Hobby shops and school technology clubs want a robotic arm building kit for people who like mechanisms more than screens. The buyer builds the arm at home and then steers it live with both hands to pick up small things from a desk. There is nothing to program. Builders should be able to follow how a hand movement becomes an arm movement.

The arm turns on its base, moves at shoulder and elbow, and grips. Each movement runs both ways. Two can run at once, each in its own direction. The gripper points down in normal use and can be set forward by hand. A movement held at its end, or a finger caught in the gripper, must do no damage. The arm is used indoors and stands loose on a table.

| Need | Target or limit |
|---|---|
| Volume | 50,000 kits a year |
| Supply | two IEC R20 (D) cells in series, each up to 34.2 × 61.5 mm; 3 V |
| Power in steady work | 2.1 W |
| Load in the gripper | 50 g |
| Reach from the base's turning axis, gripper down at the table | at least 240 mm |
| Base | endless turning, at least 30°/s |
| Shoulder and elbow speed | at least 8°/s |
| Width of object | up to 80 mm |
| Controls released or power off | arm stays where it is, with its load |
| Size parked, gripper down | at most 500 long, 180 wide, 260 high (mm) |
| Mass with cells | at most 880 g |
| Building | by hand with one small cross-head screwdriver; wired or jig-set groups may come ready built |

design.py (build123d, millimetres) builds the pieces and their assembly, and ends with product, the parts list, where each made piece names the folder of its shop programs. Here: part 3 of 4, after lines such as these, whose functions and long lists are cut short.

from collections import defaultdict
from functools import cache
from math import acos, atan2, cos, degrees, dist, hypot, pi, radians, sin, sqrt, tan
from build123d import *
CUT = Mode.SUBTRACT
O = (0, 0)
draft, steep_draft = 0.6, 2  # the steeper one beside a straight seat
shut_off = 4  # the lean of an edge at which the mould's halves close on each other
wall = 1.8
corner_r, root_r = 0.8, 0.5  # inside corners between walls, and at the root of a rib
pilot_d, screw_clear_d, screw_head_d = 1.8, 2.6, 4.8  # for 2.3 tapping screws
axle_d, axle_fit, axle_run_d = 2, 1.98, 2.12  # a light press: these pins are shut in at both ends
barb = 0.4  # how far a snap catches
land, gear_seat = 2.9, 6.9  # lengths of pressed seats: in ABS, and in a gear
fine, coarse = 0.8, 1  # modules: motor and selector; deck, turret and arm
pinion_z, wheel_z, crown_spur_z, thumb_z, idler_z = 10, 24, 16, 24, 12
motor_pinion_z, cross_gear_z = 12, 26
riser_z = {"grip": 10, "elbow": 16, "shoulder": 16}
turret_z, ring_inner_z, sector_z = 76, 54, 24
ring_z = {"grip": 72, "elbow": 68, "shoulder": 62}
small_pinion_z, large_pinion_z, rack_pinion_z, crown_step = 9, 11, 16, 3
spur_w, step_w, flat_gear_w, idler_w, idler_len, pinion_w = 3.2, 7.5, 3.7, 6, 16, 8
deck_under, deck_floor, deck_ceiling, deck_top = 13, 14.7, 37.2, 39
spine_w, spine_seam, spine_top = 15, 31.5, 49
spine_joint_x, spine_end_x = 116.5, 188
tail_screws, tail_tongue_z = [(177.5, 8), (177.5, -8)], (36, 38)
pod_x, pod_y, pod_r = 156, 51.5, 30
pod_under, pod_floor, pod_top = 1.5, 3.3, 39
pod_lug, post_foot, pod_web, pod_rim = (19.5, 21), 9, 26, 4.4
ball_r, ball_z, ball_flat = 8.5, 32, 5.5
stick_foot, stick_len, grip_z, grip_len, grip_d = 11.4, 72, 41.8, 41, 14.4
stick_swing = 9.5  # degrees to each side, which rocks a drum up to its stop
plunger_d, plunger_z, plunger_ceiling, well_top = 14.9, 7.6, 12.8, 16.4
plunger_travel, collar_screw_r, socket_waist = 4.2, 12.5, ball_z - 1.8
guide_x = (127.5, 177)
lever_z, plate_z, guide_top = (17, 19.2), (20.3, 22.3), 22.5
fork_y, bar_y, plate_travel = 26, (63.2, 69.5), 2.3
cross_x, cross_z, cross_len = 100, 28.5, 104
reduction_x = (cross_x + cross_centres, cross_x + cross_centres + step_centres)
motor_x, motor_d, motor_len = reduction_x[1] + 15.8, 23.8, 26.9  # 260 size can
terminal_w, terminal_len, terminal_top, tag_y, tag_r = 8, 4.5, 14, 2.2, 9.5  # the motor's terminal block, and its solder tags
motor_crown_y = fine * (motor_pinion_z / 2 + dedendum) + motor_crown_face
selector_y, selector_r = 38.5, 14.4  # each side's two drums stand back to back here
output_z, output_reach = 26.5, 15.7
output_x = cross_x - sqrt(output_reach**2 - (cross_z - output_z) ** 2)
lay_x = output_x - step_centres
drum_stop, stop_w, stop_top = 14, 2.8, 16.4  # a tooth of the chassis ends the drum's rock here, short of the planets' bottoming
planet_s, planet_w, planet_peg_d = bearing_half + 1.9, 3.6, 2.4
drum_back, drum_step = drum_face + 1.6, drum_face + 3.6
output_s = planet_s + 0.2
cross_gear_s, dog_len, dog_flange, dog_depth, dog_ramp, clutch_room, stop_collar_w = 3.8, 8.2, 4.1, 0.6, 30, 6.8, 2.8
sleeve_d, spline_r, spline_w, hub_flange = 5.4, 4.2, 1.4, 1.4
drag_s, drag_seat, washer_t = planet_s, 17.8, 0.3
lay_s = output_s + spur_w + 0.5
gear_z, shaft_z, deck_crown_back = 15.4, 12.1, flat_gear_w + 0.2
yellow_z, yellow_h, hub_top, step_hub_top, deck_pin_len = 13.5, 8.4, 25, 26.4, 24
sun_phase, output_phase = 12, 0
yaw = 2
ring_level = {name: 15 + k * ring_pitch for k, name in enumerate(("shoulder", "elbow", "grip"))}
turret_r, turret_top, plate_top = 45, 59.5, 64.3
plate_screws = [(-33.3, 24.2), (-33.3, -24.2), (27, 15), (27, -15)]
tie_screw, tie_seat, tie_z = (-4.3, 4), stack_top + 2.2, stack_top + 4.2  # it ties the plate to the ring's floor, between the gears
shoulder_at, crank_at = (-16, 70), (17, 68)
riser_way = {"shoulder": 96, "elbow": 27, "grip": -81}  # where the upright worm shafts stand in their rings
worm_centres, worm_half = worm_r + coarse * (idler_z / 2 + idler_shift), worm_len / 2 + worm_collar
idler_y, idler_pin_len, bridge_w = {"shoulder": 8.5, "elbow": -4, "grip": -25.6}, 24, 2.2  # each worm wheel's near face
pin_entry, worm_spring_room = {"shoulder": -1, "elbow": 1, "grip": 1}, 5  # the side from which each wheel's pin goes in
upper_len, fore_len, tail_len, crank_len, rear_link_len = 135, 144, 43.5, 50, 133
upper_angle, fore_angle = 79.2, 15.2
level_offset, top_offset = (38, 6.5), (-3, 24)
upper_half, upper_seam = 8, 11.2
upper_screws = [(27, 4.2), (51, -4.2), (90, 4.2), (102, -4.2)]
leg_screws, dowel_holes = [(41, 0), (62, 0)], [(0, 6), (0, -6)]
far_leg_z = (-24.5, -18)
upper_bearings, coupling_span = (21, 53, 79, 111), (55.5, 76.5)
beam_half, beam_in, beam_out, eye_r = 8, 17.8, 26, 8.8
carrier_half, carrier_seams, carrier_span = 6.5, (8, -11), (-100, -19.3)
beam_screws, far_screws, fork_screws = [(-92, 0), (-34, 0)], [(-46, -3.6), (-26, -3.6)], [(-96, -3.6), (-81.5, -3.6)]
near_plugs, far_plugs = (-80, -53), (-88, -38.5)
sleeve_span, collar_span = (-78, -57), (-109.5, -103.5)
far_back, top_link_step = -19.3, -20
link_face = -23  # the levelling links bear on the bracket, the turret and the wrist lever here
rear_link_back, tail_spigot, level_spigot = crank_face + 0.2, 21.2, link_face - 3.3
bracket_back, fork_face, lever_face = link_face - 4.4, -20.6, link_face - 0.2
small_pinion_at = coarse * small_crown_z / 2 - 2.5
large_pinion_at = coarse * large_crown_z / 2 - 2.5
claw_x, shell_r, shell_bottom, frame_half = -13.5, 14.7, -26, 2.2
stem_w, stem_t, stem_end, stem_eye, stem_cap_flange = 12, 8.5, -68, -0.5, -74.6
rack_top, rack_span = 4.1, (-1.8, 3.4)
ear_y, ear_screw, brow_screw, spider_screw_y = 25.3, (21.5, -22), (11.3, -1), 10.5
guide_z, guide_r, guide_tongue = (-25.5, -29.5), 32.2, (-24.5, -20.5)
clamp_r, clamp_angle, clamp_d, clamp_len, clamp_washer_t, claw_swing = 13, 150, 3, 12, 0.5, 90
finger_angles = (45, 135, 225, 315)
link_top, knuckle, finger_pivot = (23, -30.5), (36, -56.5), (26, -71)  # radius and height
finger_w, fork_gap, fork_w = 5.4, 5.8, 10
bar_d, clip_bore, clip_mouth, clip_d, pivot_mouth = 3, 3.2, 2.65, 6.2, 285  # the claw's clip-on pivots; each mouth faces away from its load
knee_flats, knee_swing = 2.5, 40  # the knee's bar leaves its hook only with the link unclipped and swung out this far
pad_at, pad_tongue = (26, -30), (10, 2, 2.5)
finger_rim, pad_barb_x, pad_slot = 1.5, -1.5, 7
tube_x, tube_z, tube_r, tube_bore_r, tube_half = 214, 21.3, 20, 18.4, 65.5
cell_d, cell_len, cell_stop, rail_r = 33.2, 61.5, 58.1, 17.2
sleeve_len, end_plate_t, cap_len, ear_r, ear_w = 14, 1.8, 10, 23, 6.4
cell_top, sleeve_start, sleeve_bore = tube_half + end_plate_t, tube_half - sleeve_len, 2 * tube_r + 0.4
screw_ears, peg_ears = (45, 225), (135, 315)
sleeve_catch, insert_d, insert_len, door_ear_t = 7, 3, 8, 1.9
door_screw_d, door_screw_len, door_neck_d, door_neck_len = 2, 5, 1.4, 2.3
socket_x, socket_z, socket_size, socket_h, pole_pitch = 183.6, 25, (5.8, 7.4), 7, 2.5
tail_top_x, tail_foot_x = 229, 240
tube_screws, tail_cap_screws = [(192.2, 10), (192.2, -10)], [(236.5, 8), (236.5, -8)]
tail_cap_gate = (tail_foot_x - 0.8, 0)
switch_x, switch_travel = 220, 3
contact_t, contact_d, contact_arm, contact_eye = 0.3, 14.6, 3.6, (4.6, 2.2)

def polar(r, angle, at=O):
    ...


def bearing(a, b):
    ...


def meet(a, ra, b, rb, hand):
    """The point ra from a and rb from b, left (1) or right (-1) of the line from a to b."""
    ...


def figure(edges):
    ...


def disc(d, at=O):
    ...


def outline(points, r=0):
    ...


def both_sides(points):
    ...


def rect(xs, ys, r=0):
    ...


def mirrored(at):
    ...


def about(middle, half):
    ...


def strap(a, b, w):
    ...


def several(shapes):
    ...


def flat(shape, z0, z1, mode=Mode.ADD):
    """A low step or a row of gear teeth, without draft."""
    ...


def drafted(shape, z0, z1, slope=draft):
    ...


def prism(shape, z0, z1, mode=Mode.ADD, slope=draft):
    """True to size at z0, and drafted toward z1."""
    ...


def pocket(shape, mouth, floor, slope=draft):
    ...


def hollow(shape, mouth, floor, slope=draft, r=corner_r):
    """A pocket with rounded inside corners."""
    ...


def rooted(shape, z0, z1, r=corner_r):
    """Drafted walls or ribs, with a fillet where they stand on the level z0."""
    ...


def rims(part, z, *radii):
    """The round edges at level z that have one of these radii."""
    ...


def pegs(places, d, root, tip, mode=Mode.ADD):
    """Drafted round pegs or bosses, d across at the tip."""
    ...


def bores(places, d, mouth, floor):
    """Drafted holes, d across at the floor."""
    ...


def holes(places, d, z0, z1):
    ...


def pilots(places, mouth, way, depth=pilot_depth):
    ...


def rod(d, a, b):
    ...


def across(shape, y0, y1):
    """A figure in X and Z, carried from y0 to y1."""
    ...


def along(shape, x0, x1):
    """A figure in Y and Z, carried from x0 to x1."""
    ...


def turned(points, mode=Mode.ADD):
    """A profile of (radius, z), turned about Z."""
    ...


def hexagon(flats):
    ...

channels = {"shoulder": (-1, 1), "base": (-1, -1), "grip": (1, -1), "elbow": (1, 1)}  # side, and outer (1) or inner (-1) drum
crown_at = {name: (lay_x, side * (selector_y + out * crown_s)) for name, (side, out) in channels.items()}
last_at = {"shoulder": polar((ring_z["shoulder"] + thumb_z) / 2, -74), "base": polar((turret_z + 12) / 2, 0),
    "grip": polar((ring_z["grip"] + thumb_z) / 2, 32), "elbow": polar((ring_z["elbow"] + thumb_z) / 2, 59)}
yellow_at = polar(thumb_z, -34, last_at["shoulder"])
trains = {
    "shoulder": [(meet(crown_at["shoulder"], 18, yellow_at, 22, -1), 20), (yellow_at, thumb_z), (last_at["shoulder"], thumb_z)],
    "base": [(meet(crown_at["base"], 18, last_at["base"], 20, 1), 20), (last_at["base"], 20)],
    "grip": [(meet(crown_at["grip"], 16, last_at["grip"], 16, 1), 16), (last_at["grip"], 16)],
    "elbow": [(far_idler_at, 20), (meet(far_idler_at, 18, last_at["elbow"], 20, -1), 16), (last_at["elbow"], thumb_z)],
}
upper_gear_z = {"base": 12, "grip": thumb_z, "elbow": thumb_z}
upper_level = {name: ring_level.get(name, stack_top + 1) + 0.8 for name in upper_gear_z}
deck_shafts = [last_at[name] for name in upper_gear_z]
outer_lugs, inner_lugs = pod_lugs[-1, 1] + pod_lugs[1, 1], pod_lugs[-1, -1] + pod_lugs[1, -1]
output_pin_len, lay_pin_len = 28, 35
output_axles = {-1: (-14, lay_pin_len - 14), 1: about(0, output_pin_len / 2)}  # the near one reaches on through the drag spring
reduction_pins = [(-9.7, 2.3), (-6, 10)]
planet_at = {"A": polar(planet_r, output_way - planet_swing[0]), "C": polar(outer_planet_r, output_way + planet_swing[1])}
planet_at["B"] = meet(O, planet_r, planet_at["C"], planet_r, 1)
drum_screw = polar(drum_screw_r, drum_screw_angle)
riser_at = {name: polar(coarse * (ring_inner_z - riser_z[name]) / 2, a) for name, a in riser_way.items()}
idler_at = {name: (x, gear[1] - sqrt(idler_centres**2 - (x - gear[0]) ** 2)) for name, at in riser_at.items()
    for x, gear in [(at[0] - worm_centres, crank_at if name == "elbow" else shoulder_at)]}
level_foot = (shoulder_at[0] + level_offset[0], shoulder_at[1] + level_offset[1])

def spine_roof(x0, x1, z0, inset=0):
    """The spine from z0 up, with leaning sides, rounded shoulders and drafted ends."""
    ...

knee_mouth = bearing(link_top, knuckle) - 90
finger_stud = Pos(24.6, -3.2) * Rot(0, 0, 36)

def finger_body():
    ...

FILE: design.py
@cache
def make_peg_finger():
    """With a split peg on the side that faces its neighbour's socket."""
    half = finger_w / 2
    with BuildPart() as part:
        finger_body()
        flat(several(finger_stud * rect(about(0, 1.7), sorted((s * 0.5, s * 1.7))) for s in (-1, 1)), -half, -half - 2.8)
    return part.part


@cache
def make_fingertip():
    """X runs toward the finger's tip and Z into the claw. It sits on the finger's tongue, and its side walls snap behind the rim."""
    long, thick, deep = pad_tongue
    tip, side, catch = finger_w / 2 - barb, 4.1, -finger_rim - 0.15
    with BuildPart() as part:
        plan = outline(both_sides([(-11.5, 3.6), (-9.7, 5.3), (11, 5.3)]))
        prism(plan, 0, 3.9)
        add(across(figure([Edge.make_three_point_arc((6.4, 3.8), (8.7, 5.4), (10.9, 3.8)), Edge.make_line((10.9, 3.8), (6.4, 3.8))]), -5.2, 5.2))
        for s in (-1, 1):
            prism(rect((-9.6, 9), sorted((s * (finger_w / 2 + 0.15), s * 5.2))), 0, -2.8, slope=steep_draft)
            for face in (-2.8, 3.9):
                prism(rect(about(pad_barb_x, pad_slot), sorted((s * (tip - 0.1), s * side))), 0, face, CUT, -draft)
            hook = [(side + 0.3, catch), (tip, catch), (tip, catch - 0.3), (tip + 0.6, -2.8), (side + 0.3, -2.8)]
            add(along(outline([(s * y, z) for y, z in hook]), *about(pad_barb_x, 1.1)))
        flat(rect(about(0, long / 2), about(0, thick / 2)), 0, deep + 0.1, CUT)
    return part.part


# ---- Battery tube
def tube_ears(angles):
    return [polar(ear_r, a) for a in angles]


def tube_core(d, y0=-70, y1=70):
    return rod(d, (tube_x, y0, tube_z), (tube_x, y1, tube_z))


def tube_shell(part, way):
    """Half of the tube, up (1) or down (-1), with a fillet where it leaves the spine. At each end a band stops the sleeve, and a barb catches in its ear."""
    between = lambda ys: drafted(rect(about(tube_x, 30), ys), tube_z, tube_z + way * 30)[0]
    add(tube_core(2 * tube_r) & between(about(0, tube_half - 0.2)))
    fillet([e for e in part.edges().filter_by(GeomType.ELLIPSE) if abs(e.center().Y) < spine_w + 1 and e.length > tube_r], corner_r)
    for s in (-1, 1):
        add(tube_core(2 * tube_r + 1) & between(sorted((s * (sleeve_start - 4.2), s * (sleeve_start - 0.05)))))
        ramp = Solid.make_cone(tube_r + 0.85, tube_r - 0.1, 3.6, Plane((tube_x, s * (sleeve_start + sleeve_catch + 0.05), tube_z), z_dir=(0, s, 0)))
        add(ramp & drafted(rect(about(tube_x - way * 14.4, 1.3), about(0, 70)), tube_z + way * 8, tube_z + way * 22)[0])


def tube_room(way, rails):
    """The bore, with rails along which the cells slide, and a rib that stops them short of crushing the spring.."""
    add(tube_core(2 * tube_bore_r), mode=CUT)
    ribs = [(rect(about(tube_x + x, 0.6), ys), rail_r) for x, ys in rails] + [(rect(about(tube_x, 8), about(cell_stop + 0.8, 0.8)), cell_d / 2 - 3)]
    for plan, r in ribs:
        rib = drafted(plan, tube_z + way * 19.4, tube_z + way * 6)[0]
        add((rib & tube_core(2 * tube_r - 1)) - tube_core(2 * r))


def tail_slope(shift):
    return across(outline([(tail_foot_x + shift, tube_z), (tail_top_x + shift, spine_top), (tail_top_x + shift, spine_top + 2), (260, spine_top + 2),
        (260, tube_z)]), -20, 20)


def tongue_room(z):
    """From the tube's seam to a tongue at level z, with a shallow recess in the shell's front wall."""
    half = 11.4 if z > tube_z else 12.3
    leaning = drafted(rect((pod_x, spine_end_x + 4), about(0, half)), z, tube_z, -shut_off)[0]
    return leaning & drafted(rect((motor_x, spine_end_x + 0.6), about(0, 20)), tube_z, z)[0]


def lead_notch():
    return drafted(rect((spine_end_x - 3, spine_end_x + 4), about(0, 5.7)), tube_z, 44, shut_off)[0]


@cache
def make_upper_battery_shell():
    with BuildPart() as part:
        add(spine_roof(spine_end_x + 0.2, tail_foot_x + 1, tube_z) - tail_slope(0))
        tube_shell(part, 1)
        add(spine_roof(spine_end_x + 2, tail_foot_x + 4, tube_z, wall), mode=CUT)
        # The leads lie between the two rear rails, and leave by a slot under each sleeve
        tube_room(1, [(x, sorted((s * (spine_w - 1), s * (sleeve_start if x > 0 else tube_half - 1)))) for x in (-14.2, -10, 11, 14.2) for s in (-1, 1)])
        flat(several(rect((tube_x + 11.6, tube_x + 15.3), sorted((s * (sleeve_start + 0.4), s * 70))) for s in (-1, 1)), tube_z + 6, tube_z + 21, CUT)
        add([lead_notch(), tongue_room(tail_tongue_z[0])], mode=CUT)
        # Two tongues, clamped under the pod cover's screws, take the pull of the tube's weight
        flat(several(rect((x - 3.6, spine_end_x + 1), about(y, 3.2)) for x, y in tail_screws), *tail_tongue_z)
        holes(tail_screws, screw_clear_d, *tail_tongue_z)
        pegs(tube_screws, 4.4, spine_top - 1, tube_z)
        pilots(tube_screws, tube_z, 1, 16)
        prism(rect(about(switch_x, 7.4), about(0, 4.5)) - rect(about(switch_x, 5.97), about(0, 2.97)), spine_top - wall, spine_top - wall - land)
        flat(rect(about(switch_x, 1.65 + switch_travel / 2), about(0, 1.7)), spine_top - wall, spine_top, CUT)
    return part.part


@cache
def make_lower_battery_shell():
    bottom, rear = 1, tail_foot_x + 2.5
    with BuildPart() as part:
        prism(rect((spine_end_x + 0.2, rear), about(0, spine_w + 0.2), 1), tube_z, bottom - 1)
        tube_shell(part, -1)
        split(bisect_by=Plane.XY.offset(bottom), keep=Keep.TOP)
        hollow(rect((spine_end_x + 2, rear - wall), about(0, spine_w - 1.6)), tube_z, bottom + wall)
        tube_room(-1, [(x, about(0, tube_half - 1)) for x in (-10, 10)])
        add([rooted(rect(about(tube_x + x, 0.7), about(0, spine_w - 1)), bottom + wall, tube_z - 8, root_r)[0] - tube_core(2 * rail_r) for x in (-10, 10)])
        flat(rect((173, spine_end_x + 1), about(0, 12)), deck_under - 2, deck_under)
        add(tongue_room(deck_under), mode=CUT)
        holes(tail_screws, screw_clear_d, deck_under - 2, deck_under)
        screws = tube_screws + tail_cap_screws
        pegs(screws, 6.6, bottom + 1, tube_z)
        prism(several(rect((x, rear - 1), about(y, 3.2)) for x, y in tail_cap_screws), bottom + 1, tube_z)
        prism(several(rect((spine_end_x + 1.2, x + 3), sorted((y, y * 1.4))) for x, y in tube_screws), bottom + 1, tube_z)
        bores(screws, 4.5, bottom, tube_z - 2)
        holes(screws, screw_clear_d, tube_z - 2, tube_z)
    return part.part


@cache
def make_tail_cap():
    with BuildPart() as part:
        add((spine_roof(tail_top_x - 1, tail_foot_x + 4, tube_z) & tail_slope(0.05)) - tail_slope(2.5))
        for at in tail_cap_screws:
            add(Solid.make_cone(2.2, 2.4, 18, Plane((*at, tube_z))) - tail_slope(1))
        pilots(tail_cap_screws, tube_z, 1, 6.4)
        # A pad inside the foot takes the gate, off the seam
        add(Solid.make_cone(1.3, 1.4, 9, Plane((*tail_cap_gate, tube_z))) - tail_slope(1))
    return part.part


def eared(d, angles=screw_ears + peg_ears):
    return disc(d) + [strap(O, at, ear_w) for at in tube_ears(angles)]


insert_end = sleeve_len + end_plate_t - insert_len


def lead_tunnels():
    return drafted(several(strap(polar(tube_r + 0.2, a), polar(ear_r, a), 2) for a in screw_ears), insert_end - 1, 0, -shut_off)


@cache
def make_tube_sleeve():
    """It snaps over the shells for good. Two ears take the barbs; two take the door's brass inserts, with a tunnel for the lead."""
    with BuildPart() as part:
        prism(eared(2 * tube_z, peg_ears), sleeve_len, 0)
        turned([(tube_z, -1), (tube_z + 0.1, 3.5), (ear_r + ear_w / 2 + 0.2, 12), (30, 12), (30, -1)], CUT)
        prism(several(strap(polar(tube_r - 4, a), polar(ear_r, a), ear_w) for a in screw_ears), sleeve_len, 0)
        bores([O], sleeve_bore, sleeve_len, 0)
        pocket(several(Rot(0, 0, a) * rect((tube_r - 2, tube_r + 1.05), about(0, 2.25)) for a in peg_ears), sleeve_len, sleeve_catch)
        bores(tube_ears(screw_ears), insert_d - 0.2, sleeve_len, insert_end)
        holes(tube_ears(screw_ears), 1.6, insert_end - 1, insert_end)
        add(lead_tunnels(), mode=CUT)
    return part.part


@cache
def make_contact_plate():
    """The inside of the door. The contact lies behind it, where only a cell's pip, or the spring, reaches."""
    with BuildPart() as part:
        flat(eared(2 * tube_z - 0.2), 0, end_plate_t)
        flat(disc(2 * rail_r + 1), 0, 0.7, CUT)
        holes([O], 11.6, 0, end_plate_t)
        holes(tube_ears(screw_ears), insert_d + 1, 0, end_plate_t)
        flat(several(disc(2.66, at) for at in tube_ears(peg_ears)), end_plate_t, end_plate_t + land - 0.2)
    return part.part


@cache
def make_end_cap():
    """Its two slotted ears hold the door's screws by their necks."""
    with BuildPart() as part:
        flat(eared(40.4), 0, door_ear_t)
        turned([(0, 0), (20.1, 0), (19.9, 3), (18.6, cap_len - 1), (17.4, cap_len), (9.6, cap_len), (8.6, 4.6), (0, 4.6)])
        groove = across(outline([(19.6, 3.6), (17.8, cap_len + 0.1), (22, cap_len + 0.1), (22, 3.6)]), -4, 4) & drafted(rect((15, 23), about(0, 1.6)),
            cap_len + 0.2, 3)[0]
        add([groove.rotate(Axis.Z, a) for a in range(0, 360, 30)], mode=CUT)
        flat(several(strap(polar(20.5, a), polar(ear_r, a), 5.2) for a in peg_ears), door_ear_t, land + 1.1)
        turned([(0, 0), (18, 0), (17.7, 3), (16.4, cap_len - wall), (11, cap_len - wall), (10.1, 2.8), (0, 2.8)], CUT)
        fillet(rims(part, cap_len - wall, 16.4, 11) + rims(part, 4.6, 8.6), corner_r)
        holes(tube_ears(peg_ears), 2.6, 0, land)
        flat(strap(*tube_ears(screw_ears), ear_w + 0.2), 0, contact_t, CUT)
        flat(several(strap(polar(ear_r, a), polar(ear_r + ear_w, a), door_neck_d + 0.15) for a in screw_ears), 0, door_ear_t, CUT)
        holes([O], 12.3, 2.8, 4.6)
    return part.part


@cache
def make_cap_button():
    """Its flange is shut in between the end cap and the contact, which it backs."""
    with BuildPart() as part:
        turned([(5, 0), (7.3, 0), (7.2, 2.45), (6, 2.45), (5.9, 5.5), (4, 6.1), (0, 6.3), (0, 4.7), (4.4, 4.3)])
    return part.part


@cache
def make_switch_slider():
    with BuildPart() as part:
        flat(rect(about(0, 4.6), about(0, 5.5), 1), 0, 2.4)
        for x in (-2.8, 0, 2.8):
            flat(rect(about(x, 0.6), about(0, 5)), 2.4, 2.9)
        flat(rect(about(0, 1.47), about(0, 1.47)), 0, 1.5, CUT)
    return part.part


@cache
def make_contact():
    """A disc with two eyes, which the door's screws clamp on the inserts, so that no lead hangs on the door."""
    eyes = mirrored((ear_r, 0))
    with BuildPart() as part:
        flat(disc(contact_d) + rect(about(0, ear_r), about(0, contact_arm / 2)) + [disc(contact_eye[0], at) for at in eyes], 0, contact_t)
        holes(eyes, contact_eye[1], 0, contact_t)
    return part.part


@cache
def make_spring(d, wire, length):
    with BuildPart() as part:
        flat(disc(d) - disc(d - 2 * wire), 0, length)
    return part.part


stick_spring = {"wire": 0.9, "outer": 12, "active_coils": 2.5, "free_length": 12.8, "fitted_length": plunger_ceiling - pod_floor}
clutch_spring = {"wire": 0.8, "outer": 11, "active_coils": 2.5, "free_length": 10, "fitted_length": clutch_room}
drag_spring = {"wire": 0.7, "outer": 5, "active_coils": 5, "free_length": 8.5, "fitted_length": drag_seat + 0.1 - drag_s - step_w - 2 * washer_t}
worm_spring = {"wire": 0.5, "outer": 5, "active_coils": 3, "free_length": 7.2, "fitted_length": worm_spring_room}
cell_spring = {"wire": 0.7, "outer": 11, "active_coils": 3, "free_length": 21, "fitted_length": 2 * (cell_top - cell_len)}

def make_stick_spring():
    return make_spring(stick_spring["outer"], stick_spring["wire"], stick_spring["fitted_length"])


def make_clutch_spring():
    return make_spring(clutch_spring["outer"], clutch_spring["wire"], clutch_spring["fitted_length"])


def make_drag_spring():
    return make_spring(drag_spring["outer"], drag_spring["wire"], drag_spring["fitted_length"])


def make_worm_spring():
    return make_spring(worm_spring["outer"], worm_spring["wire"], worm_spring["fitted_length"])


def make_cell_spring():
    return make_spring(cell_spring["outer"], cell_spring["wire"], cell_spring["fitted_length"])


# ---- Bought parts
@cache
def make_screw(length, head_d=4.4):
    with BuildPart() as part:
        head = [(head_d / 2, 0), (head_d / 2, 0.6), (2.2, 0.7)] if head_d > 4.4 else [(2.2, 0)]
        turned([(0, -length), (0.25, -length), (1.15, 1.84 - length), (1.15, 0), *head, (2.2, 1.1), (1.45, 1.9), (0, 1.9)])
        flat(rect(about(0, 1.2), about(0, 0.25)) + rect(about(0, 0.25), about(0, 1.2)), 0.9, 1.9, CUT)
    return part.part


@cache
def make_pin(d, length):
    with BuildPart() as part:
        Cylinder(d / 2, length, align=(Align.CENTER, Align.CENTER, Align.MIN))
        chamfer(part.edges().filter_by(GeomType.CIRCLE), d / 10)
    return part.part


@cache
def make_knurled_pin(d, length, *spans):
    """A straight knurl over each span bites into the plastic that is pressed on there."""
    with BuildPart() as part:
        add(make_pin(d, length))
        ridge = outline(both_sides([(d / 2 - 0.1, 0.2), (d / 2 + 0.025, 0.04)]))
        for span in spans:
            flat(several(Rot(0, 0, a) * ridge for a in range(0, 360, 30)), *span)
    return part.part


@cache
def make_ring(outer, bore, thickness):
    with BuildPart() as part:
        flat(disc(outer) - disc(bore), 0, thickness)
    return part.part


def make_washer():
    return make_ring(5, 2.2, washer_t)


def make_clamp_washer():
    return make_ring(7, 3.2, clamp_washer_t)


def make_clamp_bolt():
    with BuildPart() as part:
        flat(hexagon(5.5), 0, 2)
        flat(disc(clamp_d), 0, -clamp_len)
    return part.part


def make_thumb_nut():
    with BuildPart() as part:
        turned([(clamp_d / 2, 0), (3, 0), (3, 3.9), (6, 3.9), (6, 6.9), (clamp_d / 2, 6.9)])
    return part.part


def make_fuse():
    """A radial disc; the longer lead is soldered to the switch."""
    with BuildPart() as part:
        flat(disc(7), -1.3, 1.3)
        add([rod(0.5, (x, 0, 0), (x, -length, 0)) for x, length in ((2.5, 8.6), (-2.5, 5.4))])
    return part.part


def make_motor():
    """Its front face is at z = 0, with the shaft along +Z."""
    with BuildPart() as part:
        turned([(1.03, 1.7), (3.07, 1.7), (3.07, 0), (motor_d / 2 - 0.8, 0), (motor_d / 2, -0.8), (motor_d / 2, -motor_len), (5, -motor_len),
            (5, -motor_len - 2.2), (0, -motor_len - 2.2), (0, -motor_len + 1), (1.03, -motor_len + 1)])
        flat(rect(about(0, terminal_w / 2), (6, terminal_top)), -motor_len, terminal_len - motor_len)
        for x in about(0, tag_y):
            flat(rect(about(x, 1), about(tag_r, 0.2)), -motor_len, -motor_len - 3)
    return part.part


def make_motor_shaft():
    with BuildPart() as part:
        flat(disc(axle_d), -motor_len + 1.1, 8.7)
    return part.part


def make_cell():
    with BuildPart() as part:
        turned([(0, 0), (cell_d / 2, 0), (cell_d / 2, cell_len - 1.6), (4.5, cell_len - 1.6), (4.5, cell_len), (0, cell_len)])
    return part.part


def make_switch():
    with BuildPart() as part:
        flat(rect(about(0, 6), about(0, 3)), -5, 0)
        flat(rect(about(0, 1.5 + switch_travel / 2), about(0, 1.55)), -2, 0, CUT)
        flat(rect(about(0, 2.6 + switch_travel / 2), about(0, 2.1)), -2, -0.8, CUT)
        for x in (-3.5, 0):
            flat(rect(about(x, 0.2), about(0, 0.8)), -7, -5)
    return part.part


def make_switch_knob():
    with BuildPart() as part:
        flat(rect(about(0, 2.5), about(0, 2.05)), -1.95, -0.85)
        flat(rect(about(0, 1.5), about(0, 1.5)), -0.85, wall + 1.6)
    return part.part


def make_insert():
    with BuildPart() as part:
        flat(disc(insert_d) - disc(door_screw_d), -insert_len, 0)
    return part.part


def make_door_screw():
    neck, r = door_neck_d / 2, door_screw_d / 2
    with BuildPart() as part:
        turned([(0, -door_screw_len), (r - 0.2, -door_screw_len), (r, 0.2 - door_screw_len), (r, -door_neck_len), (neck, -door_neck_len), (neck, 0), (2, 0),
            (2, 0.9), (1.2, 1.6), (0, 1.6)])
        flat(rect(about(0, 1), about(0, 0.22)) + rect(about(0, 0.22), about(0, 1)), 0.7, 1.6, CUT)
    return part.part


def connector_plan(inset=0):
    return rect(about(0, socket_size[0] / 2 - inset), about(0, socket_size[1] / 2 - inset))


def make_socket():
    """Two poles; the slot in its wall takes the plug's key."""
    with BuildPart() as part:
        flat(connector_plan(), 0, socket_h)
        flat(connector_plan(0.8) + rect((0, socket_size[0]), about(0, 0.8)), land + 0.1, socket_h, CUT)
        flat(several(rect(about(0, 0.3), about(y, 0.3)) for y in about(0, pole_pitch / 2)), -3.4, 0)
    return part.part


def make_plug():
    with BuildPart() as part:
        flat(connector_plan(0.79) + rect((0, socket_size[0] / 2), about(0, 0.7)), land + 0.2, socket_h)
        flat(connector_plan(), socket_h, socket_h + 2.2)
    return part.part


def make_foot():
    with BuildPart() as part:
        turned([(0, 0), (5, 0), (4.6, -pod_under), (0, -pod_under)])
    return part.part


# ---- Places, bodies, joints and order of assembly
places, bodies, joints, joins, couples, followers, stops = defaultdict(list), {"frame": []}, [], [], [], [], []
UP, DOWN, NEAR, FAR, FRONT, REAR = (0, 0, 1), (0, 0, -1), (0, -1, 0), (0, 1, 0), (-1, 0, 0), (1, 0, 0)
FLIP = Rot(180, 0, 0)


def fit(piece, body, place=Location()):
    """Places one more copy of a piece on a body, and gives its name."""
    places[piece].append(place)
    name = f"{piece}-{len(places[piece])}"
    bodies.setdefault(body, []).append(name)
    return name


def screws(body, frame, spots, z, head=1, piece="Screw"):
    """Screws whose heads lie at z, on the upper (1) or lower (-1) side."""
    return [fit(piece, body, frame * Pos(*at, z) * Rot(90 - 90 * head, 0, 0)) for at in spots]


def side(at, angle=0, y=0):
    """A frame in the side view, with Z toward the near side."""
    return Plane((at[0], y, at[1]), x_dir=(cos(radians(angle)), 0, sin(radians(angle))), z_dir=NEAR).location


def point(frame, *p):
    return [round(v, 4) for v in (frame * Pos(*p)).position] if p else point(frame, 0, 0, 0)


def way(frame, v=UP):
    return [round(v, 6) for v in (frame * Pos(*v)).position - frame.position]


def hinge(name, on, frame, moves=None, **more):
    joints.append({"name": name, "type": "hinge", "on": on, "moves": moves or name, "at": point(frame), "axis": way(frame), **more})


def press(holder, *held):
    joins.extend([holder, copy, "press"] for copy in held)


def couple(follows, drive, ratio, follower, driver):
    couples.append({"follows": follows, "drive": drive, "ratio": ratio, "between": [follower, driver]})


def pushed(joint, *between):
    followers.append({"joint": joint, "between": list(between), "pushed": True})


def meshed(a, za, angle, b, zb):
    """The angle at which the gear at b meshes with the gear at a."""
    line = bearing(a, b)
    return line + 180 + 180 / zb - (angle - line) * za / zb


def put(copies, direction=None, travel=40):
    copies = [copies] if isinstance(copies, str) else list(copies)
    return {"put": copies, "from": list(direction), "travel": travel} if direction else {"put": copies}


def put_by(copy, *path):
    return {"put": [copy], "path": [list(move) for move in path]}


def group(name, steps, direction, travel):
    return [{"group": name, "steps": steps}, put(f"@{name}", direction, travel)]


def swung_in(copy, at, axis, angle, *path):
    return {**put_by(copy, *path), "turn": {"at": list(at), "axis": list(axis), "angle": angle}}


def rolled_in(name, steps, pitch_point, axis, angle, *path):
    """An axle with its gears, which rolls down into its cradles about the point where it meshes."""
    return [{"group": name, "steps": steps}, swung_in(f"@{name}", pitch_point, axis, angle, *path)]


world, turret = Location(), Rot(0, 0, yaw)
elbow_at = polar(upper_len, upper_angle, shoulder_at)
wrist_at, tail_at = polar(-fore_len, fore_angle, elbow_at), polar(tail_len, fore_angle, elbow_at)
crank_pin = meet(crank_at, crank_len, tail_at, rear_link_len, -1)
crank_angle = bearing(crank_at, crank_pin)
upper, fore = turret * side(shoulder_at, upper_angle), turret * side(elbow_at, fore_angle)
elbow, wrist = turret * side(elbow_at), turret * side(wrist_at)
near, far = way(upper), way(upper, DOWN)
chassis = fit("Chassis", "frame")

# The four axes, and the links that work the forearm and level the claw. The worm drives the crank, and the elbow follows through the rear link.
hinge("base", "frame", turret, "turret")
# The crank's block ends the elbow's fold. With the elbow at -10, the shoulder also leans back to -10
hinge("shoulder", "turret", upper, "upper arm", range=[0, 77], after={"elbow": -28})
hinge("elbow", "upper arm", fore, "forearm", range=[-70, 7], after={"shoulder": 23})
crank_frame, rear_frame = turret * side(crank_at, crank_angle), turret * side(crank_pin, bearing(crank_pin, tail_at))
level_frame = turret * side(level_foot, upper_angle)
top_frame = elbow * Pos(*top_offset) * Rot(0, 0, fore_angle)
hinge("crank", "turret", crank_frame)
hinge("rear link", "crank", rear_frame)
hinge("levelling link", "turret", level_frame)
hinge("elbow bracket", "upper arm", elbow)
hinge("top link", "elbow bracket", top_frame)
hinge("wrist", "forearm", wrist, "wrist lever")
# The rack rolls round its held pinion as the claw is set forward, which opens it by as much: so it is shut first, and opened before it is set down
hinge("claw setting", "wrist lever", wrist, "claw", range=[-claw_swing, 0], after={"grip": 100}, holds_by=["Wrist lever-1", "Wrist guide-1"])
hinge("grip", "claw", wrist * FLIP, "wrist crown", range=[-12, 128])
joints.append({"name": "stem", "type": "slide", "on": "claw", "moves": "stem", "at": point(wrist, claw_x, 0, 0), "axis": list(UP), "range": [-2, 18]})
loops = [
    {"between": ["rear link", "forearm"], "at": point(fore, tail_len, 0, beam_in), "axis": near},
    {"between": ["levelling link", "elbow bracket"], "at": point(elbow, *level_offset, link_face), "axis": near},
    {"between": ["top link", "wrist lever"], "at": point(wrist, *top_offset, link_face), "axis": near},
]

# Claw. Fingers and links clip on by hand, and two opposite ones are pulled off for the two-finger claw
claw = turret * Pos(wrist_at[0] + claw_x, 0, wrist_at[1])
housing = claw * Plane.YZ.location
wrist_frame, front_shell, rear_shell = (fit(piece, "claw", housing) for piece in ("Wrist frame", "Front shell", "Rear shell"))
stem = fit("Stem", "stem", housing)
spider, cross = fit("Spider", "claw", claw * Rot(0, 0, finger_angles[0])), fit("Claw cross", "stem", claw * Rot(0, 0, finger_angles[0]))
stem_cap = fit("Stem cap", "stem", claw)
ahead, behind = way(claw, FRONT), way(claw, REAR)
claw_steps = [put(wrist_frame), put(stem, ahead, 20), put(front_shell, ahead, 20), put(rear_shell, behind, 30)]
claw_steps += [put(screws("claw", housing, mirrored(ear_screw), -frame_half - 2.4, -1, "Screw 12") + screws("claw", housing, mirrored(brow_screw),
    -frame_half - 2.2, -1), ahead, 20)]
claw_steps += [put(spider, DOWN, 50), put(screws("claw", claw, [(0, y) for y in about(0, spider_screw_y)], shell_bottom - 2, -1), DOWN, 50)]
claw_steps += [put(cross, DOWN, 10), put(stem_cap, DOWN, 12), put(screws("stem", claw, [O], stem_end - 2.7, -1, "Screw 12"), DOWN, 20)]
for k, angle in enumerate(finger_angles, 1):
    plane = claw * Rot(0, 0, angle)
    finger_frame, link_frame = plane * side(finger_pivot), plane * side(link_top, bearing(link_top, knuckle))
    hinge(f"finger {k}", "stem", finger_frame)
    hinge(f"finger link {k}", "claw", link_frame)
    loops.append({"between": [f"finger link {k}", f"finger {k}"], "at": point(plane * side(knuckle)), "axis": way(finger_frame)})
    finger = fit("Peg finger" if k % 2 else "Finger", f"finger {k}", finger_frame)
    link = fit("Finger link", f"finger link {k}", link_frame * Rot(-90, 0, 0))
    tip = fit("Fingertip", f"finger {k}", finger_frame * Plane((*pad_at, 0), x_dir=(0, -1, 0), z_dir=FRONT).location)
    press(finger, tip)
    joins += [[*pair, "snap"] for pair in ((finger, tip), (cross, finger), (spider, link))]
    toward = lambda length, angle: way(finger_frame, (*polar(length, angle), 0))
    claw_steps += [{"group": f"finger {k}", "steps": [put(finger), put(tip, way(plane, FRONT), 6)]},
        put_by(f"@finger {k}", toward(8, pivot_mouth - 180), toward(30, 0))]
    claw_steps.append(swung_in(link, point(plane * side(knuckle)), way(finger_frame), -knee_swing, toward(4.8, knee_mouth), toward(7, 120), toward(25, 20)))

# Grip drive, from the stem's rack back to the shoulder. Each shaft has the same ratio at both ends, so the three crown
# wheels turn as one and the claw keeps its opening while the arm moves; the shafts roll round them
crown_angle = 180 / rack_pinion_z - degrees(rack_top / (coarse * rack_pinion_z / 2))
shoulder = turret * side(shoulder_at)
hinge("elbow crown", "elbow bracket", elbow)
hinge("shoulder crown", "turret", shoulder)
crowns = {name: fit(name, name.lower(), frame * Rot(0, 0, crown_angle))
    for name, frame in (("Wrist crown", wrist), ("Elbow crown", elbow), ("Shoulder crown", shoulder))}
fore_line = fore * Plane((0, 0, carrier_seams[1]), x_dir=UP, z_dir=REAR).location * Rot(0, 0, (crown_angle - fore_angle) * crown_step)
upper_line = upper * Plane((0, 0, upper_seam), x_dir=DOWN, z_dir=REAR).location * Rot(0, 0, (upper_angle - crown_angle) * crown_step)
hinge("forearm shaft", "forearm", fore_line)
hinge("upper arm shaft", "upper arm", upper_line)
fore_start = large_pinion_at - fore_len
fore_shaft, upper_shaft = fit("Forearm shaft", "forearm shaft", fore_line * Pos(0, 0, fore_start)), fit("Upper arm shaft", "upper arm shaft",
    upper_line * Pos(0, 0, small_pinion_at))
fore_pinions = [fit(f"{size} arm pinion", "forearm shaft", fore_line * Pos(0, 0, x))
    for size, x in (("Large", fore_start), ("Small", -small_pinion_at - pinion_w))]
upper_pinions = [fit(f"{size} arm pinion", "upper arm shaft", upper_line * Pos(0, 0, x))
    for size, x in (("Small", small_pinion_at), ("Large", upper_len - large_pinion_at - pinion_w))]
fore_coupling, collar = fit("Fore coupling", "forearm shaft", fore_line * Pos(0, 0, sum(sleeve_span) / 2)), fit("Shaft collar", "forearm shaft",
    fore_line * Pos(0, 0, collar_span[0]))
upper_coupling = fit("Upper coupling", "upper arm shaft", upper_line * Pos(0, 0, sum(coupling_span) / 2))
press(fore_shaft, *fore_pinions, fore_coupling, collar)
press(upper_shaft, *upper_pinions, upper_coupling)
couple("stem", "grip", radians(coarse * rack_pinion_z / 2), stem, crowns["Wrist crown"])
pushed("forearm shaft", fore_pinions[0], crowns["Wrist crown"])
pushed("elbow crown", crowns["Elbow crown"], fore_pinions[1])
pushed("upper arm shaft", upper_pinions[1], crowns["Elbow crown"])
pushed("shoulder crown", crowns["Shoulder crown"], upper_pinions[0])

# Arm
near_leg, arm_cover, core, far_leg, shoulder_gear = (fit(piece, "upper arm", upper)
    for piece in ("Near leg", "Arm cover", "Arm core", "Far leg", "Shoulder gear"))
near_beam, carrier, far_beam, fork = (fit(piece, "forearm", fore) for piece in ("Near beam", "Shaft carrier", "Far beam", "Wrist fork"))
plugs = [[fit("Lock plug", "forearm", fore * Pos(x, 0, seam) * Rot(0, 90, 0)) for x in xs] for xs, seam in zip((near_plugs, far_plugs), carrier_seams)]
bracket, lever, guide = fit("Elbow bracket", "elbow bracket", elbow), fit("Wrist lever", "wrist lever", wrist), fit("Wrist guide", "claw", wrist)
arm_pins = [fit("Elbow pin", "forearm", elbow * Pos(0, 0, -30.6)), fit("Wrist pin", "forearm", wrist * Pos(0, 0, guide_z[1] - 3.1))]
# The cap on the wrist pin takes the wrist crown's thrust round to the near beam, and keeps the crown in mesh
wrist_cap = fit("Red cap", "forearm", wrist * Pos(0, 0, guide_z[1] - 0.1) * FLIP)
cups = [fit("Pivot cup", "forearm", place) for place in (elbow * Pos(0, 0, beam_out), wrist * Pos(0, 0, beam_out), elbow * Pos(0, 0, link_face - 4.6) * FLIP)]
top_link, rear_link = fit("Top link", "top link", top_frame), fit("Rear link", "rear link", rear_frame)
# Finger tight, 300 N, the nut holds 1.9 N m against the 0.4 of grip and payload
clamp_frame = wrist * Pos(*polar(clamp_r, clamp_angle))
bolt = fit("Clamp bolt", "wrist lever", clamp_frame * Pos(0, 0, lever_face))
clamp = [fit(piece, "wrist lever", clamp_frame * Pos(0, 0, guide_z[1] - z) * FLIP) for piece, z in (("Clamp washer", 0), ("Thumb nut", clamp_washer_t))]
crank, level_link = fit("Crank", "crank", crank_frame), fit("Levelling link", "levelling link", level_frame)
press(wrist_frame, guide)
press(near_beam, *arm_pins)
press(arm_pins[0], cups[0], cups[2])
press(arm_pins[1], cups[1], wrist_cap)
stops += [{"joint": "claw setting", "at": at, "between": [guide, bolt]} for at in (0, -claw_swing)]
along_upper, along_fore = way(upper_line), way(fore_line)
back_upper, back_fore = way(upper_line, DOWN), way(fore_line, DOWN)
# The two pins are pressed in the near beam first, and every part that turns on them is threaded on
upper_steps = [put(near_leg), put(crowns["Shoulder crown"], far)]
upper_steps += group("upper arm shaft", [put(upper_shaft), put(upper_coupling, back_upper, 75), put(upper_pinions[0], back_upper, 10),
    put(upper_pinions[1], along_upper, 10)], far, 30)
upper_steps += [put(arm_cover, near), put(core, far), put(screws("upper arm", upper, upper_screws, upper_seam - 2, -1), far)]
arm_steps = [put(near_beam), put(arm_pins, far, 15), put(cups[:2], near, 10)]
arm_steps += [put(plugs[0], far), put(carrier, far), put(screws("forearm", fore, beam_screws, 1.2, -1, "Screw 12"), far), put(plugs[1], far)]
arm_steps += [*group("upper arm", upper_steps, far, 60), put(crowns["Elbow crown"], far), *group("claw", claw_steps, far, 70)]
arm_steps += group("forearm shaft", [put(fore_shaft), put(fore_coupling, back_fore, 80), put(collar, back_fore, 30), put(fore_pinions[0], back_fore, 10),
    put(fore_pinions[1], along_fore, 10)], far, 30)
arm_steps += [put(crowns["Wrist crown"], far), put(far_beam, far), put(screws("forearm", fore, far_screws, far_back, -1, "Screw 14"), far), put(fork, far),
    put(screws("forearm", fore, fork_screws, link_face - 0.1, -1, "Screw 18"), far)]
arm_steps += group("far leg", [put(far_leg), put(shoulder_gear, near, 15),
    put(screws("upper arm", upper, dowel_holes, far_leg_z[0], -1, "Screw 12"), far, 20)], far, 40) + [put(screws("upper arm", upper, leg_screws, -10, -1), far)]
arm_steps += [put(bracket, far), *group("wrist lever", [put(lever), put(bolt, near, 15)], far, 40), put(guide, far),
    *(put(copy, far, 10) for copy in clamp), put(wrist_cap, far, 10), put(cups[2], far, 10)]
arm_steps += [put_by(top_link, [9 * v for v in near], (0, 0, 30))]
arm_steps += [put(screws("top link", top_frame, [O], level_spigot, -1, "Pivot screw") + screws("top link", top_frame, [(-fore_len, 0)], guide_z[1] - 0.3,
    -1, "Pivot screw"), far, 15)]
arm_steps += [put_by(rear_link, [5 * v for v in far], way(turret, (50, 0, 0))),
    put(screws("rear link", rear_frame, [(rear_link_len, 0)], tail_spigot, 1, "Pivot screw"), near, 15)]

# Turret: each ring gear turns a worm, whose wheel turns the gear of the shoulder, the crank or the grip.
turret_ring, plate, foot = (fit(piece, "turret", turret) for piece in ("Turret ring", "Turret plate", "Turret foot"))
worked = {"elbow": (crank_at, crank_angle, crank, "crank"), "grip": (shoulder_at, crown_angle, crowns["Shoulder crown"], "shoulder crown"),
    "shoulder": (shoulder_at, upper_angle, far_leg, "shoulder")}
# The arm's weight holds the shoulder's and the elbow's worm while the turret slews, so that their free rings go round with it.
# The grip's worm carries no weight, and a spring of 4 N holds it
spring_top = idler_at["grip"][1] - worm_half - clamp_washer_t
spring_ends = [turret * Pos(*riser_at["grip"], z) for z in (spring_top - worm_spring_room, spring_top)]
worm_coil, worm_washer = fit("Worm spring", "turret", spring_ends[0]), fit("Worm washer", "turret", spring_ends[1])
springs = [{"copy": worm_coil, "from": ["turret", point(spring_ends[0])], "to": ["turret", point(spring_ends[1])]}]
turret_steps, stack_steps, rings, ring_angle = [put(turret_ring), put(worm_coil, UP, 25), put(worm_washer, UP, 25)], {}, {}, {}
for name, (centre, angle, gear, joint) in worked.items():
    at, level, light = idler_at[name], ring_level[name], name == "grip"
    idler_angle = meshed(centre, sector_z, angle, at, idler_z)
    worm_angle, ratio = -idler_z * idler_angle, riser_z[name] / ring_inner_z
    ring_angle[name] = riser_way[name] + (worm_angle - riser_way[name]) * ratio + yaw
    middle = idler_y[name] + idler_len / 2
    idler_frame, riser = turret * side(at, idler_angle, middle), turret * Pos(*riser_at[name]) * Rot(0, 0, worm_angle)
    hinge(f"{name} idler", "turret", idler_frame)
    hinge(f"{name} worm", "turret", riser * Pos(0, 0, at[1]))
    hinge(f"{name} ring", "turret", Pos(0, 0, level))
    pin = fit("Idler pin", "turret", turret * side(at, 0, middle + idler_pin_len / 2))
    idler = fit("Turret idler" if light else "Long idler", f"{name} idler", idler_frame * (Pos(0, 0, idler_len / 2) * FLIP if light else world))
    shaft = fit("Riser shaft", f"{name} worm", riser * Pos(0, 0, ring_level["shoulder"] - 1.7))
    worm = fit("Worm", f"{name} worm", riser * Pos(0, 0, at[1]) * Rot(90, 0, 0))
    pinion = fit("Ring pinion" if light else "Large ring pinion", f"{name} worm", riser * Pos(0, 0, level + 0.1))
    rings[name] = fit(f"{name.capitalize()} ring", f"{name} ring", Pos(0, 0, level) * Rot(0, 0, ring_angle[name]))
    press(shaft, worm, pinion)
    couple(f"{name} idler", joint, -sector_z / idler_z, idler, gear)
    couple(f"{name} worm", f"{name} idler", -idler_z, worm, idler)
    couple(f"{name} ring", f"{name} worm", ratio, rings[name], pinion)
    turret_steps += group(f"{name} worm", [put(shaft), put(worm, UP, 20)], UP, 50)
    turret_steps += [put_by(idler, way(turret, (-2.4, 0, 0)), (0, 0, 20)),
        put_by(pin, way(turret, (0, pin_entry[name] * (idler_pin_len - 1.5), 0)), (0, 0, 15))]
    stack_steps[name] = [put(rings[name], DOWN, 30), put(fit("Ring spacer", "turret", turret * Pos(0, 0, level)), DOWN, 30), put(pinion, DOWN, 30)]
# With the plate on, the turret is turned over; its shafts stand in their bearings, and rings, spacers and pinions are threaded on in the open
turret_steps += [put(plate, UP, 20), put(screws("turret", turret, plate_screws, turret_top + 2), UP, 25)]
turret_steps.append(put(screws("turret", turret, [tie_screw], tie_seat, -1), DOWN, 40))
turret_steps += [step for name in ("grip", "elbow", "shoulder") for step in stack_steps[name]]
turret_steps += [put(screws("turret", turret, [O], ring_level["shoulder"] - 1, -1, "Screw 30"), DOWN, 35), put(crank, way(turret, (2, 0, 3)), 30)]
pin_steps = {}
for name, at, length, y in (("Crank pin", crank_at, 20, -10.5), ("Near shoulder pin", shoulder_at, 26, -34.1), ("Far shoulder pin", shoulder_at, 34, -0.05)):
    frame = turret * side(at)
    pin = fit(name, "turret", frame * Pos(0, 0, -y - length))
    caps = [fit("Red cap", "turret", frame * Pos(0, 0, -y - 3)), fit("Red cap", "turret", frame * Pos(0, 0, 3 - y - length) * FLIP)]
    press(pin, plate, *caps)
    pin_steps[name] = [put(pin, near if name.startswith("Near") else far, 62)] + [put_by(cap, [3.4 * v for v in out], way(turret, (-25, 0, 25)))
        for cap, out in zip(caps, (near, far))]
turret_steps += pin_steps["Crank pin"]

# Reversers. The sun turns planet A one way and, through B, planet C the other; the rocked drum brings A or C into the output gear.
# Cross shaft, clutch, drums, deck gears and their pins are greased, as are the sticks' balls and plungers; the base's drag runs dry
cross_at, output_at, lay_at = (cross_x, cross_z), (output_x, output_z), (lay_x, output_z)
cross_frame = side(cross_at, sun_phase)
hinge("cross shaft", "frame", cross_frame)
cross_shaft, cross_gear = fit("Cross shaft", "cross shaft", cross_frame * Pos(0, 0, -cross_len / 2)), fit("Cross gear", "cross shaft",
    cross_frame * Pos(0, 0, cross_gear_s))
# The cross gear turns on the hub, and the dog slides, only in overload; both are listed with the shaft
dog_s = cross_gear_s - dog_len
dog, clutch_coil, clutch_hub, stop_collar = (fit(piece, "cross shaft", cross_frame * Pos(0, 0, z)) for piece, z in (("Clutch dog", dog_s),
    ("Clutch spring", dog_s - clutch_room), ("Clutch hub", dog_s - clutch_room - hub_flange), ("Stop collar", cross_gear_s + spur_w)))
springs.append({"copy": clutch_coil, "from": ["cross shaft", point(cross_frame, 0, 0, dog_s - clutch_room)],
    "to": ["cross shaft", point(cross_frame, 0, 0, dog_s)]})
press(cross_shaft, clutch_hub, stop_collar)
planet_angle = {key: meshed(O, pinion_z, sun_phase, planet_at[key], pinion_z) for key in "AB"}
planet_angle["C"] = meshed(planet_at["B"], pinion_z, planet_angle["B"], planet_at["C"], pinion_z)
pin_copies, deck_steps, lift_steps, crown_steps, planet_pushes, drum_steps, output_gears, drums = [], [], [], [], [], {}, {}, {}
for name, (s, out) in channels.items():
    # Deck train, from the drum back to the crown wheel
    train = trains[name][::-1]
    target = (turret_z, yaw, turret_ring) if name == "base" else (ring_z[name], ring_angle[name], rings[name])
    before = None
    for k, (at, z) in enumerate(train):
        body = f"{name} deck gear {k + 1}"
        angle = meshed(*before[:3], at, z) if before else meshed(O, *target[:2], at, upper_gear_z.get(name, z))
        frame = Pos(*at) * Rot(0, 0, angle)
        hinge(body, "frame", frame * Pos(0, 0, gear_z))
        if at in deck_shafts:
            # Pressed down in place: the lower gear to its thrust boss, the upper one to the lower's hub
            shaft = fit("Slew shaft" if name == "base" else "Short shaft", body, frame * Pos(0, 0, shaft_z))
            upper_place = Pos(0, 0, upper_level[name]) if name == "elbow" else Pos(0, 0, upper_level[name] + flat_gear_w) * FLIP
            gears = [fit(f"Deck gear {z}", body, frame * Pos(0, 0, gear_z)), fit(f"Deck gear {upper_gear_z[name]}", body, frame * upper_place)]
            press(shaft, *gears)
            deck_steps += [put(shaft, UP, 10), put(gears[0], UP, 32)]
            lift_steps.append(put(gears[1], UP, 32))
        elif at == yellow_at:
            gears, pin = [fit("Yellow deck gear", body, frame * Pos(0, 0, yellow_z))], fit("Deck pin", "frame", Pos(*at, yellow_z - land))
            press(chassis, pin)
            deck_steps[:0] = [put(gears[0], (*polar(1, 235), 0)), put(pin, UP, 30)]
        else:
            gears = [fit("Red deck gear" if at == last_at["shoulder"] else f"Deck idler {z}", body, frame * Pos(0, 0, gear_z))]
            pin_copies.append(fit("Deck pin", "frame", Pos(*at, gear_z - land)))
            deck_steps.append(put(gears[0], UP, 32))
        if before:
            couple(body, before[3], -before[1] / z, gears[0], before[4])
        elif name == "base":
            couple(body, "base", -turret_z / upper_gear_z[name], gears[-1], turret_ring)
        else:
            pushed(body, gears[-1], rings[name])
        before = (at, z, angle, body, gears[0])
    hand, crown_ratio = s * out, wheel_z / pinion_z
    choices = [(c, g, o) for i in range(crown_spur_z) for c in [meshed(*before[:3], crown_at[name], crown_spur_z) + 360 * i / crown_spur_z]
        for j in range(5) for g in [hand * c * crown_ratio + 360 * j / pinion_z] for n in range(5)
        for o in [meshed(lay_at, wheel_z, g, output_at, pinion_z) + 360 * n / pinion_z]]
    off_phase = lambda angle: (angle - output_phase + 180 / wheel_z) % (360 / wheel_z) - 180 / wheel_z
    deck_crown_angle, lay_angle, output_angle = min(choices, key=lambda c: abs(off_phase(c[2])))
    output_angle -= off_phase(output_angle)
    crown_frame = Pos(*crown_at[name], gear_z) * Rot(0, 0, deck_crown_angle)
    hinge(f"{name} deck crown", "frame", crown_frame)
    crown = fit("Deck crown", f"{name} deck crown", crown_frame)
    couple(f"{name} deck crown", before[3], -before[1] / crown_spur_z, crown, before[4])
    crown_steps.append(crown)
    pin_copies.append(fit("Deck pin", "frame", Pos(*crown_at[name], gear_z - land)))
    outward, y = FLIP if hand > 0 else world, s * selector_y
    for body, at, angle, offset in ((f"{name} lay gear", lay_at, lay_angle, lay_s),
            (f"{name} output gear", output_at, output_angle, drag_s if name == "base" else output_s)):
        hinge(body, "frame", side(at, 0, y + hand * offset))
        output_gears[body] = fit("Step gear", body, side(at, angle, y) * outward * Pos(0, 0, offset))
    couple(f"{name} lay gear", f"{name} deck crown", hand * crown_ratio, output_gears[f"{name} lay gear"], crown)
    couple(f"{name} output gear", f"{name} lay gear", -crown_ratio, output_gears[f"{name} output gear"], output_gears[f"{name} lay gear"])
    drum_frame, body, left = side(cross_at, 0, y), f"{name} drum", " left" if hand > 0 else ""
    hinge(body, "frame", drum_frame * Pos(0, 0, -hand * planet_s), range=about(0, drum_stop))
    carrier_half_drum, drums[name] = fit("Planet carrier" + left, body, drum_frame), fit("Selector drum" + left, body, drum_frame)
    stops += [{"joint": body, "at": at, "between": [carrier_half_drum, chassis]} for at in about(0, drum_stop)]
    sun = fit("Sun", "cross shaft", side(cross_at, sun_phase, y) * outward * Pos(0, 0, planet_s))
    press(cross_shaft, sun)
    drum_fixing = screws(body, drum_frame, [drum_screw], -hand * drum_back, -hand)
    planets = {}
    for key in "ABC":
        frame = drum_frame * Pos(*planet_at[key]) * Rot(0, 0, planet_angle[key])
        hinge(f"{name} planet {key}", body, frame * Pos(0, 0, -hand * planet_s))
        planets[key] = fit("Planet", f"{name} planet {key}", frame * outward * Pos(0, 0, planet_s))
    output_gear = output_gears[f"{name} output gear"]
    planet_pushes += [(f"{name} planet {key}", planets[key], *mates)
        for key, mates in (("A", (sun, output_gear)), ("B", (sun,)), ("C", (planets["B"], output_gear)))]
    drum_steps[name] = group(f"{name} drum", [put(carrier_half_drum), *(put(gear, (0, hand, 0), 12) for gear in (sun, *planets.values())),
        put(drums[name], (0, hand, 0), 12), put(drum_fixing, (0, hand, 0), 20)], (0, s, 0), 45)
press(chassis, *pin_copies)
deck_steps = [put(pin_copies, UP, 10), *deck_steps, *reversed(lift_steps), put(crown_steps, UP, 30)]

# Motor and first reduction
step_at, motor_crown_at = ((x, cross_z) for x in reduction_x)
step_angle = meshed(cross_at, cross_gear_z, sun_phase, step_at, pinion_z)
motor_crown_angle = meshed(step_at, wheel_z, step_angle, motor_crown_at, pinion_z)
motor_frame = Plane((motor_x, 0, cross_z), x_dir=NEAR, z_dir=FRONT).location
rotor_frame = motor_frame * Rot(0, 0, (180 - motor_crown_angle * wheel_z) / motor_pinion_z)
hinge("reduction gear", "frame", side(step_at))
hinge("motor crown", "frame", side(motor_crown_at))
hinge("rotor", "frame", motor_frame)
step_gear, motor_crown = fit("Step gear", "reduction gear", side(step_at, step_angle)), fit("Motor crown", "motor crown",
    side(motor_crown_at, motor_crown_angle, motor_crown_y))
motor, motor_shaft, motor_pinion = fit("Motor", "frame", motor_frame), fit("Motor shaft", "rotor", rotor_frame), fit("Motor pinion", "rotor",
    rotor_frame * Pos(0, 0, 3.6))
press(motor_shaft, motor_pinion)
couple("reduction gear", "cross shaft", -cross_gear_z / pinion_z, step_gear, cross_gear)
couple("motor crown", "reduction gear", -wheel_z / pinion_z, motor_crown, step_gear)
couple("rotor", "motor crown", -wheel_z / motor_pinion_z, motor_pinion, motor_crown)
# A jig sets the depth of hub and suns from the shaft's ends; each sun is pressed through its drum's plate, and needs no clocking on the knurl
shaft_steps = [put(cross_shaft), put(clutch_hub, FAR, 65), *(put(copy, NEAR, 65) for copy in (clutch_coil, dog, cross_gear, stop_collar))]
shaft_steps += [step for name in ("base", "grip", "shoulder", "elbow") for step in drum_steps[name]]
train_steps = []
# The base has no worm. A spring presses its output gear against the cradle with 8 N: this drag of 8 mN m holds 0.5 N m at the
# turret, three times what a ring gear puts on it while the loaded arm is lifted. The other three trains run free in neutral
drag_line = side(output_at, 0, -selector_y) * FLIP
coil_ends = (drag_s + step_w + washer_t, drag_s + step_w + washer_t + drag_spring["fitted_length"])
drag = [fit(piece, "frame", drag_line * Pos(0, 0, z)) for piece, z in (("Washer", coil_ends[0] - washer_t), ("Drag spring", coil_ends[0]),
    ("Washer", coil_ends[1]))]
springs.append({"copy": drag[1], "from": ["frame", point(drag_line, 0, 0, coil_ends[0])], "to": ["frame", point(drag_line, 0, 0, coil_ends[1])]})
for gear, at in (("output", output_at), ("lay", lay_at)):
    for s in (-1, 1):
        ends = output_axles[s] if gear == "output" else about(0, lay_pin_len / 2)
        axle = fit("Long axle" if ends[1] - ends[0] == lay_pin_len else "Output axle", "frame", side(at, 0, s * selector_y + ends[1]))
        threaded = [put(output_gears[f"{name} {gear} gear"], (0, s * out, 0), 25) for name, (t, out) in channels.items() if t == s]
        threaded += [put(copy, FAR, 15) for copy in drag if gear == "output" and s < 0]
        name, steps = f"{gear} gears {'near' if s < 0 else 'far'}", [put(axle), *threaded]
        if gear == "output":
            train_steps += group(name, steps, UP, 30)
        else:
            train_steps += rolled_in(name, steps, (lay_x + fine * wheel_z / 2, 0, output_z), FAR, 12, (-2, 0, 1), (0, 0, 30))
train_steps += [{"group": "cross shaft", "steps": shaft_steps}, put_by("@cross shaft", (0, 0, 2.4), (1.4, 0, 1.6), (0, 0, 40))]
for gear, piece, at, ends in zip((step_gear, motor_crown), ("Reduction axle", "Crown axle"), (step_at, motor_crown_at), reduction_pins):
    train_steps += rolled_in(piece.lower(), [put(fit(piece, "frame", side(at, 0, ends[1]))), put(gear, NEAR, 15)], (at[0] - fine * pinion_z / 2, 0, cross_z),
        NEAR, 18, (2.2, 0, 1.3), (0, 0, 30))
train_steps += rolled_in("motor", [put([motor, motor_shaft]), put(motor_pinion, FRONT, 8)], (motor_x, fine * motor_pinion_z / 2, cross_z), FRONT, 14,
    (0, -1.45, 0.7), (0, 0, 30))
socket, plug = (fit(piece, "frame", Pos(socket_x, 0, socket_z)) for piece in ("Socket", "Plug"))
press(chassis, socket)
press(socket, plug)
train_steps.append(put(socket, UP, 15))

# Sticks: fore and aft slides the ribbed bar, which rocks the outer drum; sideways swings the lever, which rocks the inner one
pod_cover, deck_cover = fit("Pod cover", "frame"), fit("Deck cover", "frame")
linkage_steps, stick_steps, bar_steps = [], [], []

for s, label, outer, inner in ((-1, "near", "shoulder", "base"), (1, "far", "elbow", "grip")):
    pod, stick = Pos(pod_x, s * pod_y), f"{label} stick"
    joints.append({"name": stick, "type": "ball", "on": "frame", "moves": stick, "at": point(pod, 0, 0, ball_z), "axis": list(UP),
        "range": about(0, stick_swing)})
    joints.append({"name": f"{label} bar", "type": "slide", "on": "frame", "moves": f"{label} bar", "at": point(pod, 0, 0, plate_z[0]), "axis": list(REAR),
        "range": about(0, plate_travel)})
    joints.append({"name": f"{label} plunger", "type": "slide", "on": "frame", "moves": f"{label} plunger", "at": point(pod, 0, 0, plunger_z),
        "axis": list(UP), "range": [-plunger_travel, 0]})
    hinge(f"{label} lever", "frame", Pos(guide_x[0], s * pod_y, lever_z[0]))
    spring, plunger = fit("Stick spring", "frame", pod * Pos(0, 0, pod_floor)), fit("Plunger", f"{label} plunger", pod)
    springs.append({"copy": spring, "from": ["frame", point(pod, 0, 0, pod_floor)], "to": [f"{label} plunger", point(pod, 0, 0, plunger_ceiling)]})
    selector_lever = fit(f"{label.capitalize()} selector lever", f"{label} lever")
    selector_plate = fit("Selector plate", f"{label} bar", Pos(0, 0, sum(plate_z) / 2) * (FLIP if s < 0 else world))
    bar = fit(f"{label.capitalize()} selector bar", f"{label} bar", side(O))
    shaft = fit("Stick shaft", stick, pod * Pos(0, 0, stick_foot))
    halves = [fit("Ball half", stick, pod * Pos(0, 0, ball_z) * turn) for turn in (world, FLIP)]
    collar_ring, grip, cap = fit("Stick collar", "frame", pod * Pos(0, 0, ball_z)), fit("Stick grip", stick, pod * Pos(0, 0, grip_z)), fit("Stick cap",
        stick, pod * Pos(0, 0, grip_z + grip_len))
    press(selector_plate, bar)
    joins.append([selector_plate, bar, "snap"])
    press(shaft, *halves, grip, cap)
    followers.append({"joint": f"{label} plunger", "between": [plunger, shaft], "toward": 1})
    pushed(f"{label} bar", selector_plate, shaft)
    pushed(f"{label} lever", selector_lever, shaft)
    pushed(f"{outer} drum", drums[outer], selector_plate)
    pushed(f"{inner} drum", drums[inner], selector_lever)
    stops += [{"joint": f"{stick}.{turn}", "at": at, "between": [shaft, pod_cover]} for turn in ("tilt", "lean") for at in about(0, stick_swing)]
    guide_screws = screws("frame", world, [(x, s * pod_y) for x in guide_x], guide_top, 1, "Pivot screw")
    linkage_steps += [put(copy, UP, 30) for copy in (spring, plunger, selector_lever, selector_plate, guide_screws)]
    bar_steps.append(put(bar, (0, s, 0), 12))
    stick_steps += group(stick, [put(shaft), put(halves[1], DOWN, 25), put(halves[0], UP, 55)], UP, 35) + [put(collar_ring, UP, 55)]
    stick_steps += [put(screws("frame", pod, mirrored((collar_screw_r, 0)), socket_waist, -1), DOWN, 20), put(grip, UP, 45), put(cap, UP, 8)]
for push in planet_pushes:
    pushed(*push)
posts = [fit("Pod post", "frame", Pos(*at, post_foot)) for at in outer_lugs]
press(chassis, *posts)

# Battery tube and switch. Either door comes off whole, with its two captive screws
lower_shell, upper_shell, tail_cap = (fit(piece, "frame") for piece in ("Lower battery shell", "Upper battery shell", "Tail cap"))
knob_frame = Pos(switch_x - switch_travel / 2, 0, spine_top - wall)
switch, knob, slider = fit("Switch", "frame", Pos(switch_x, 0, spine_top - wall)), fit("Switch knob", "switch", knob_frame), fit("Switch slider", "switch",
    knob_frame * Pos(0, 0, wall + 0.1))
joints.append({"name": "switch", "type": "slide", "on": "frame", "moves": "switch", "at": point(knob_frame), "axis": list(REAR),
    "range": [0, switch_travel], "holds_by": [knob, switch]})
stops += [{"joint": "switch", "at": at, "between": [knob, switch]} for at in (0, switch_travel)]
press(upper_shell, switch)
lug_z, fuse_at = spine_top - wall - 6.4, (switch_x - 2.05, 8)
fuse = fit("Fuse", "frame", Pos(*fuse_at, lug_z))
joins.append([switch, fuse, "solder"])
press(knob, slider)
tube = side((tube_x, tube_z))
battery_steps = [put(lower_shell)] + group("switch", [put(upper_shell), put([switch, knob], DOWN, 30), put(fuse, DOWN, 30), put(slider, UP, 5)], UP, 30)
battery_steps += [put(tail_cap, REAR, 15), put(screws("frame", world, tube_screws + tail_cap_screws, tube_z - 2, -1), DOWN, 30)]
cells = [fit("Cell", "frame", tube * Pos(0, 0, cell_top - k * cell_len)) for k in (1, 2)]
cell_coil = fit("Cell spring", "frame", tube * Pos(0, 0, -cell_top))
springs.append({"copy": cell_coil, "from": ["frame", point(tube, 0, 0, -cell_top)], "to": ["frame", point(tube, 0, 0, cell_top - 2 * cell_len)]})
door_steps = []
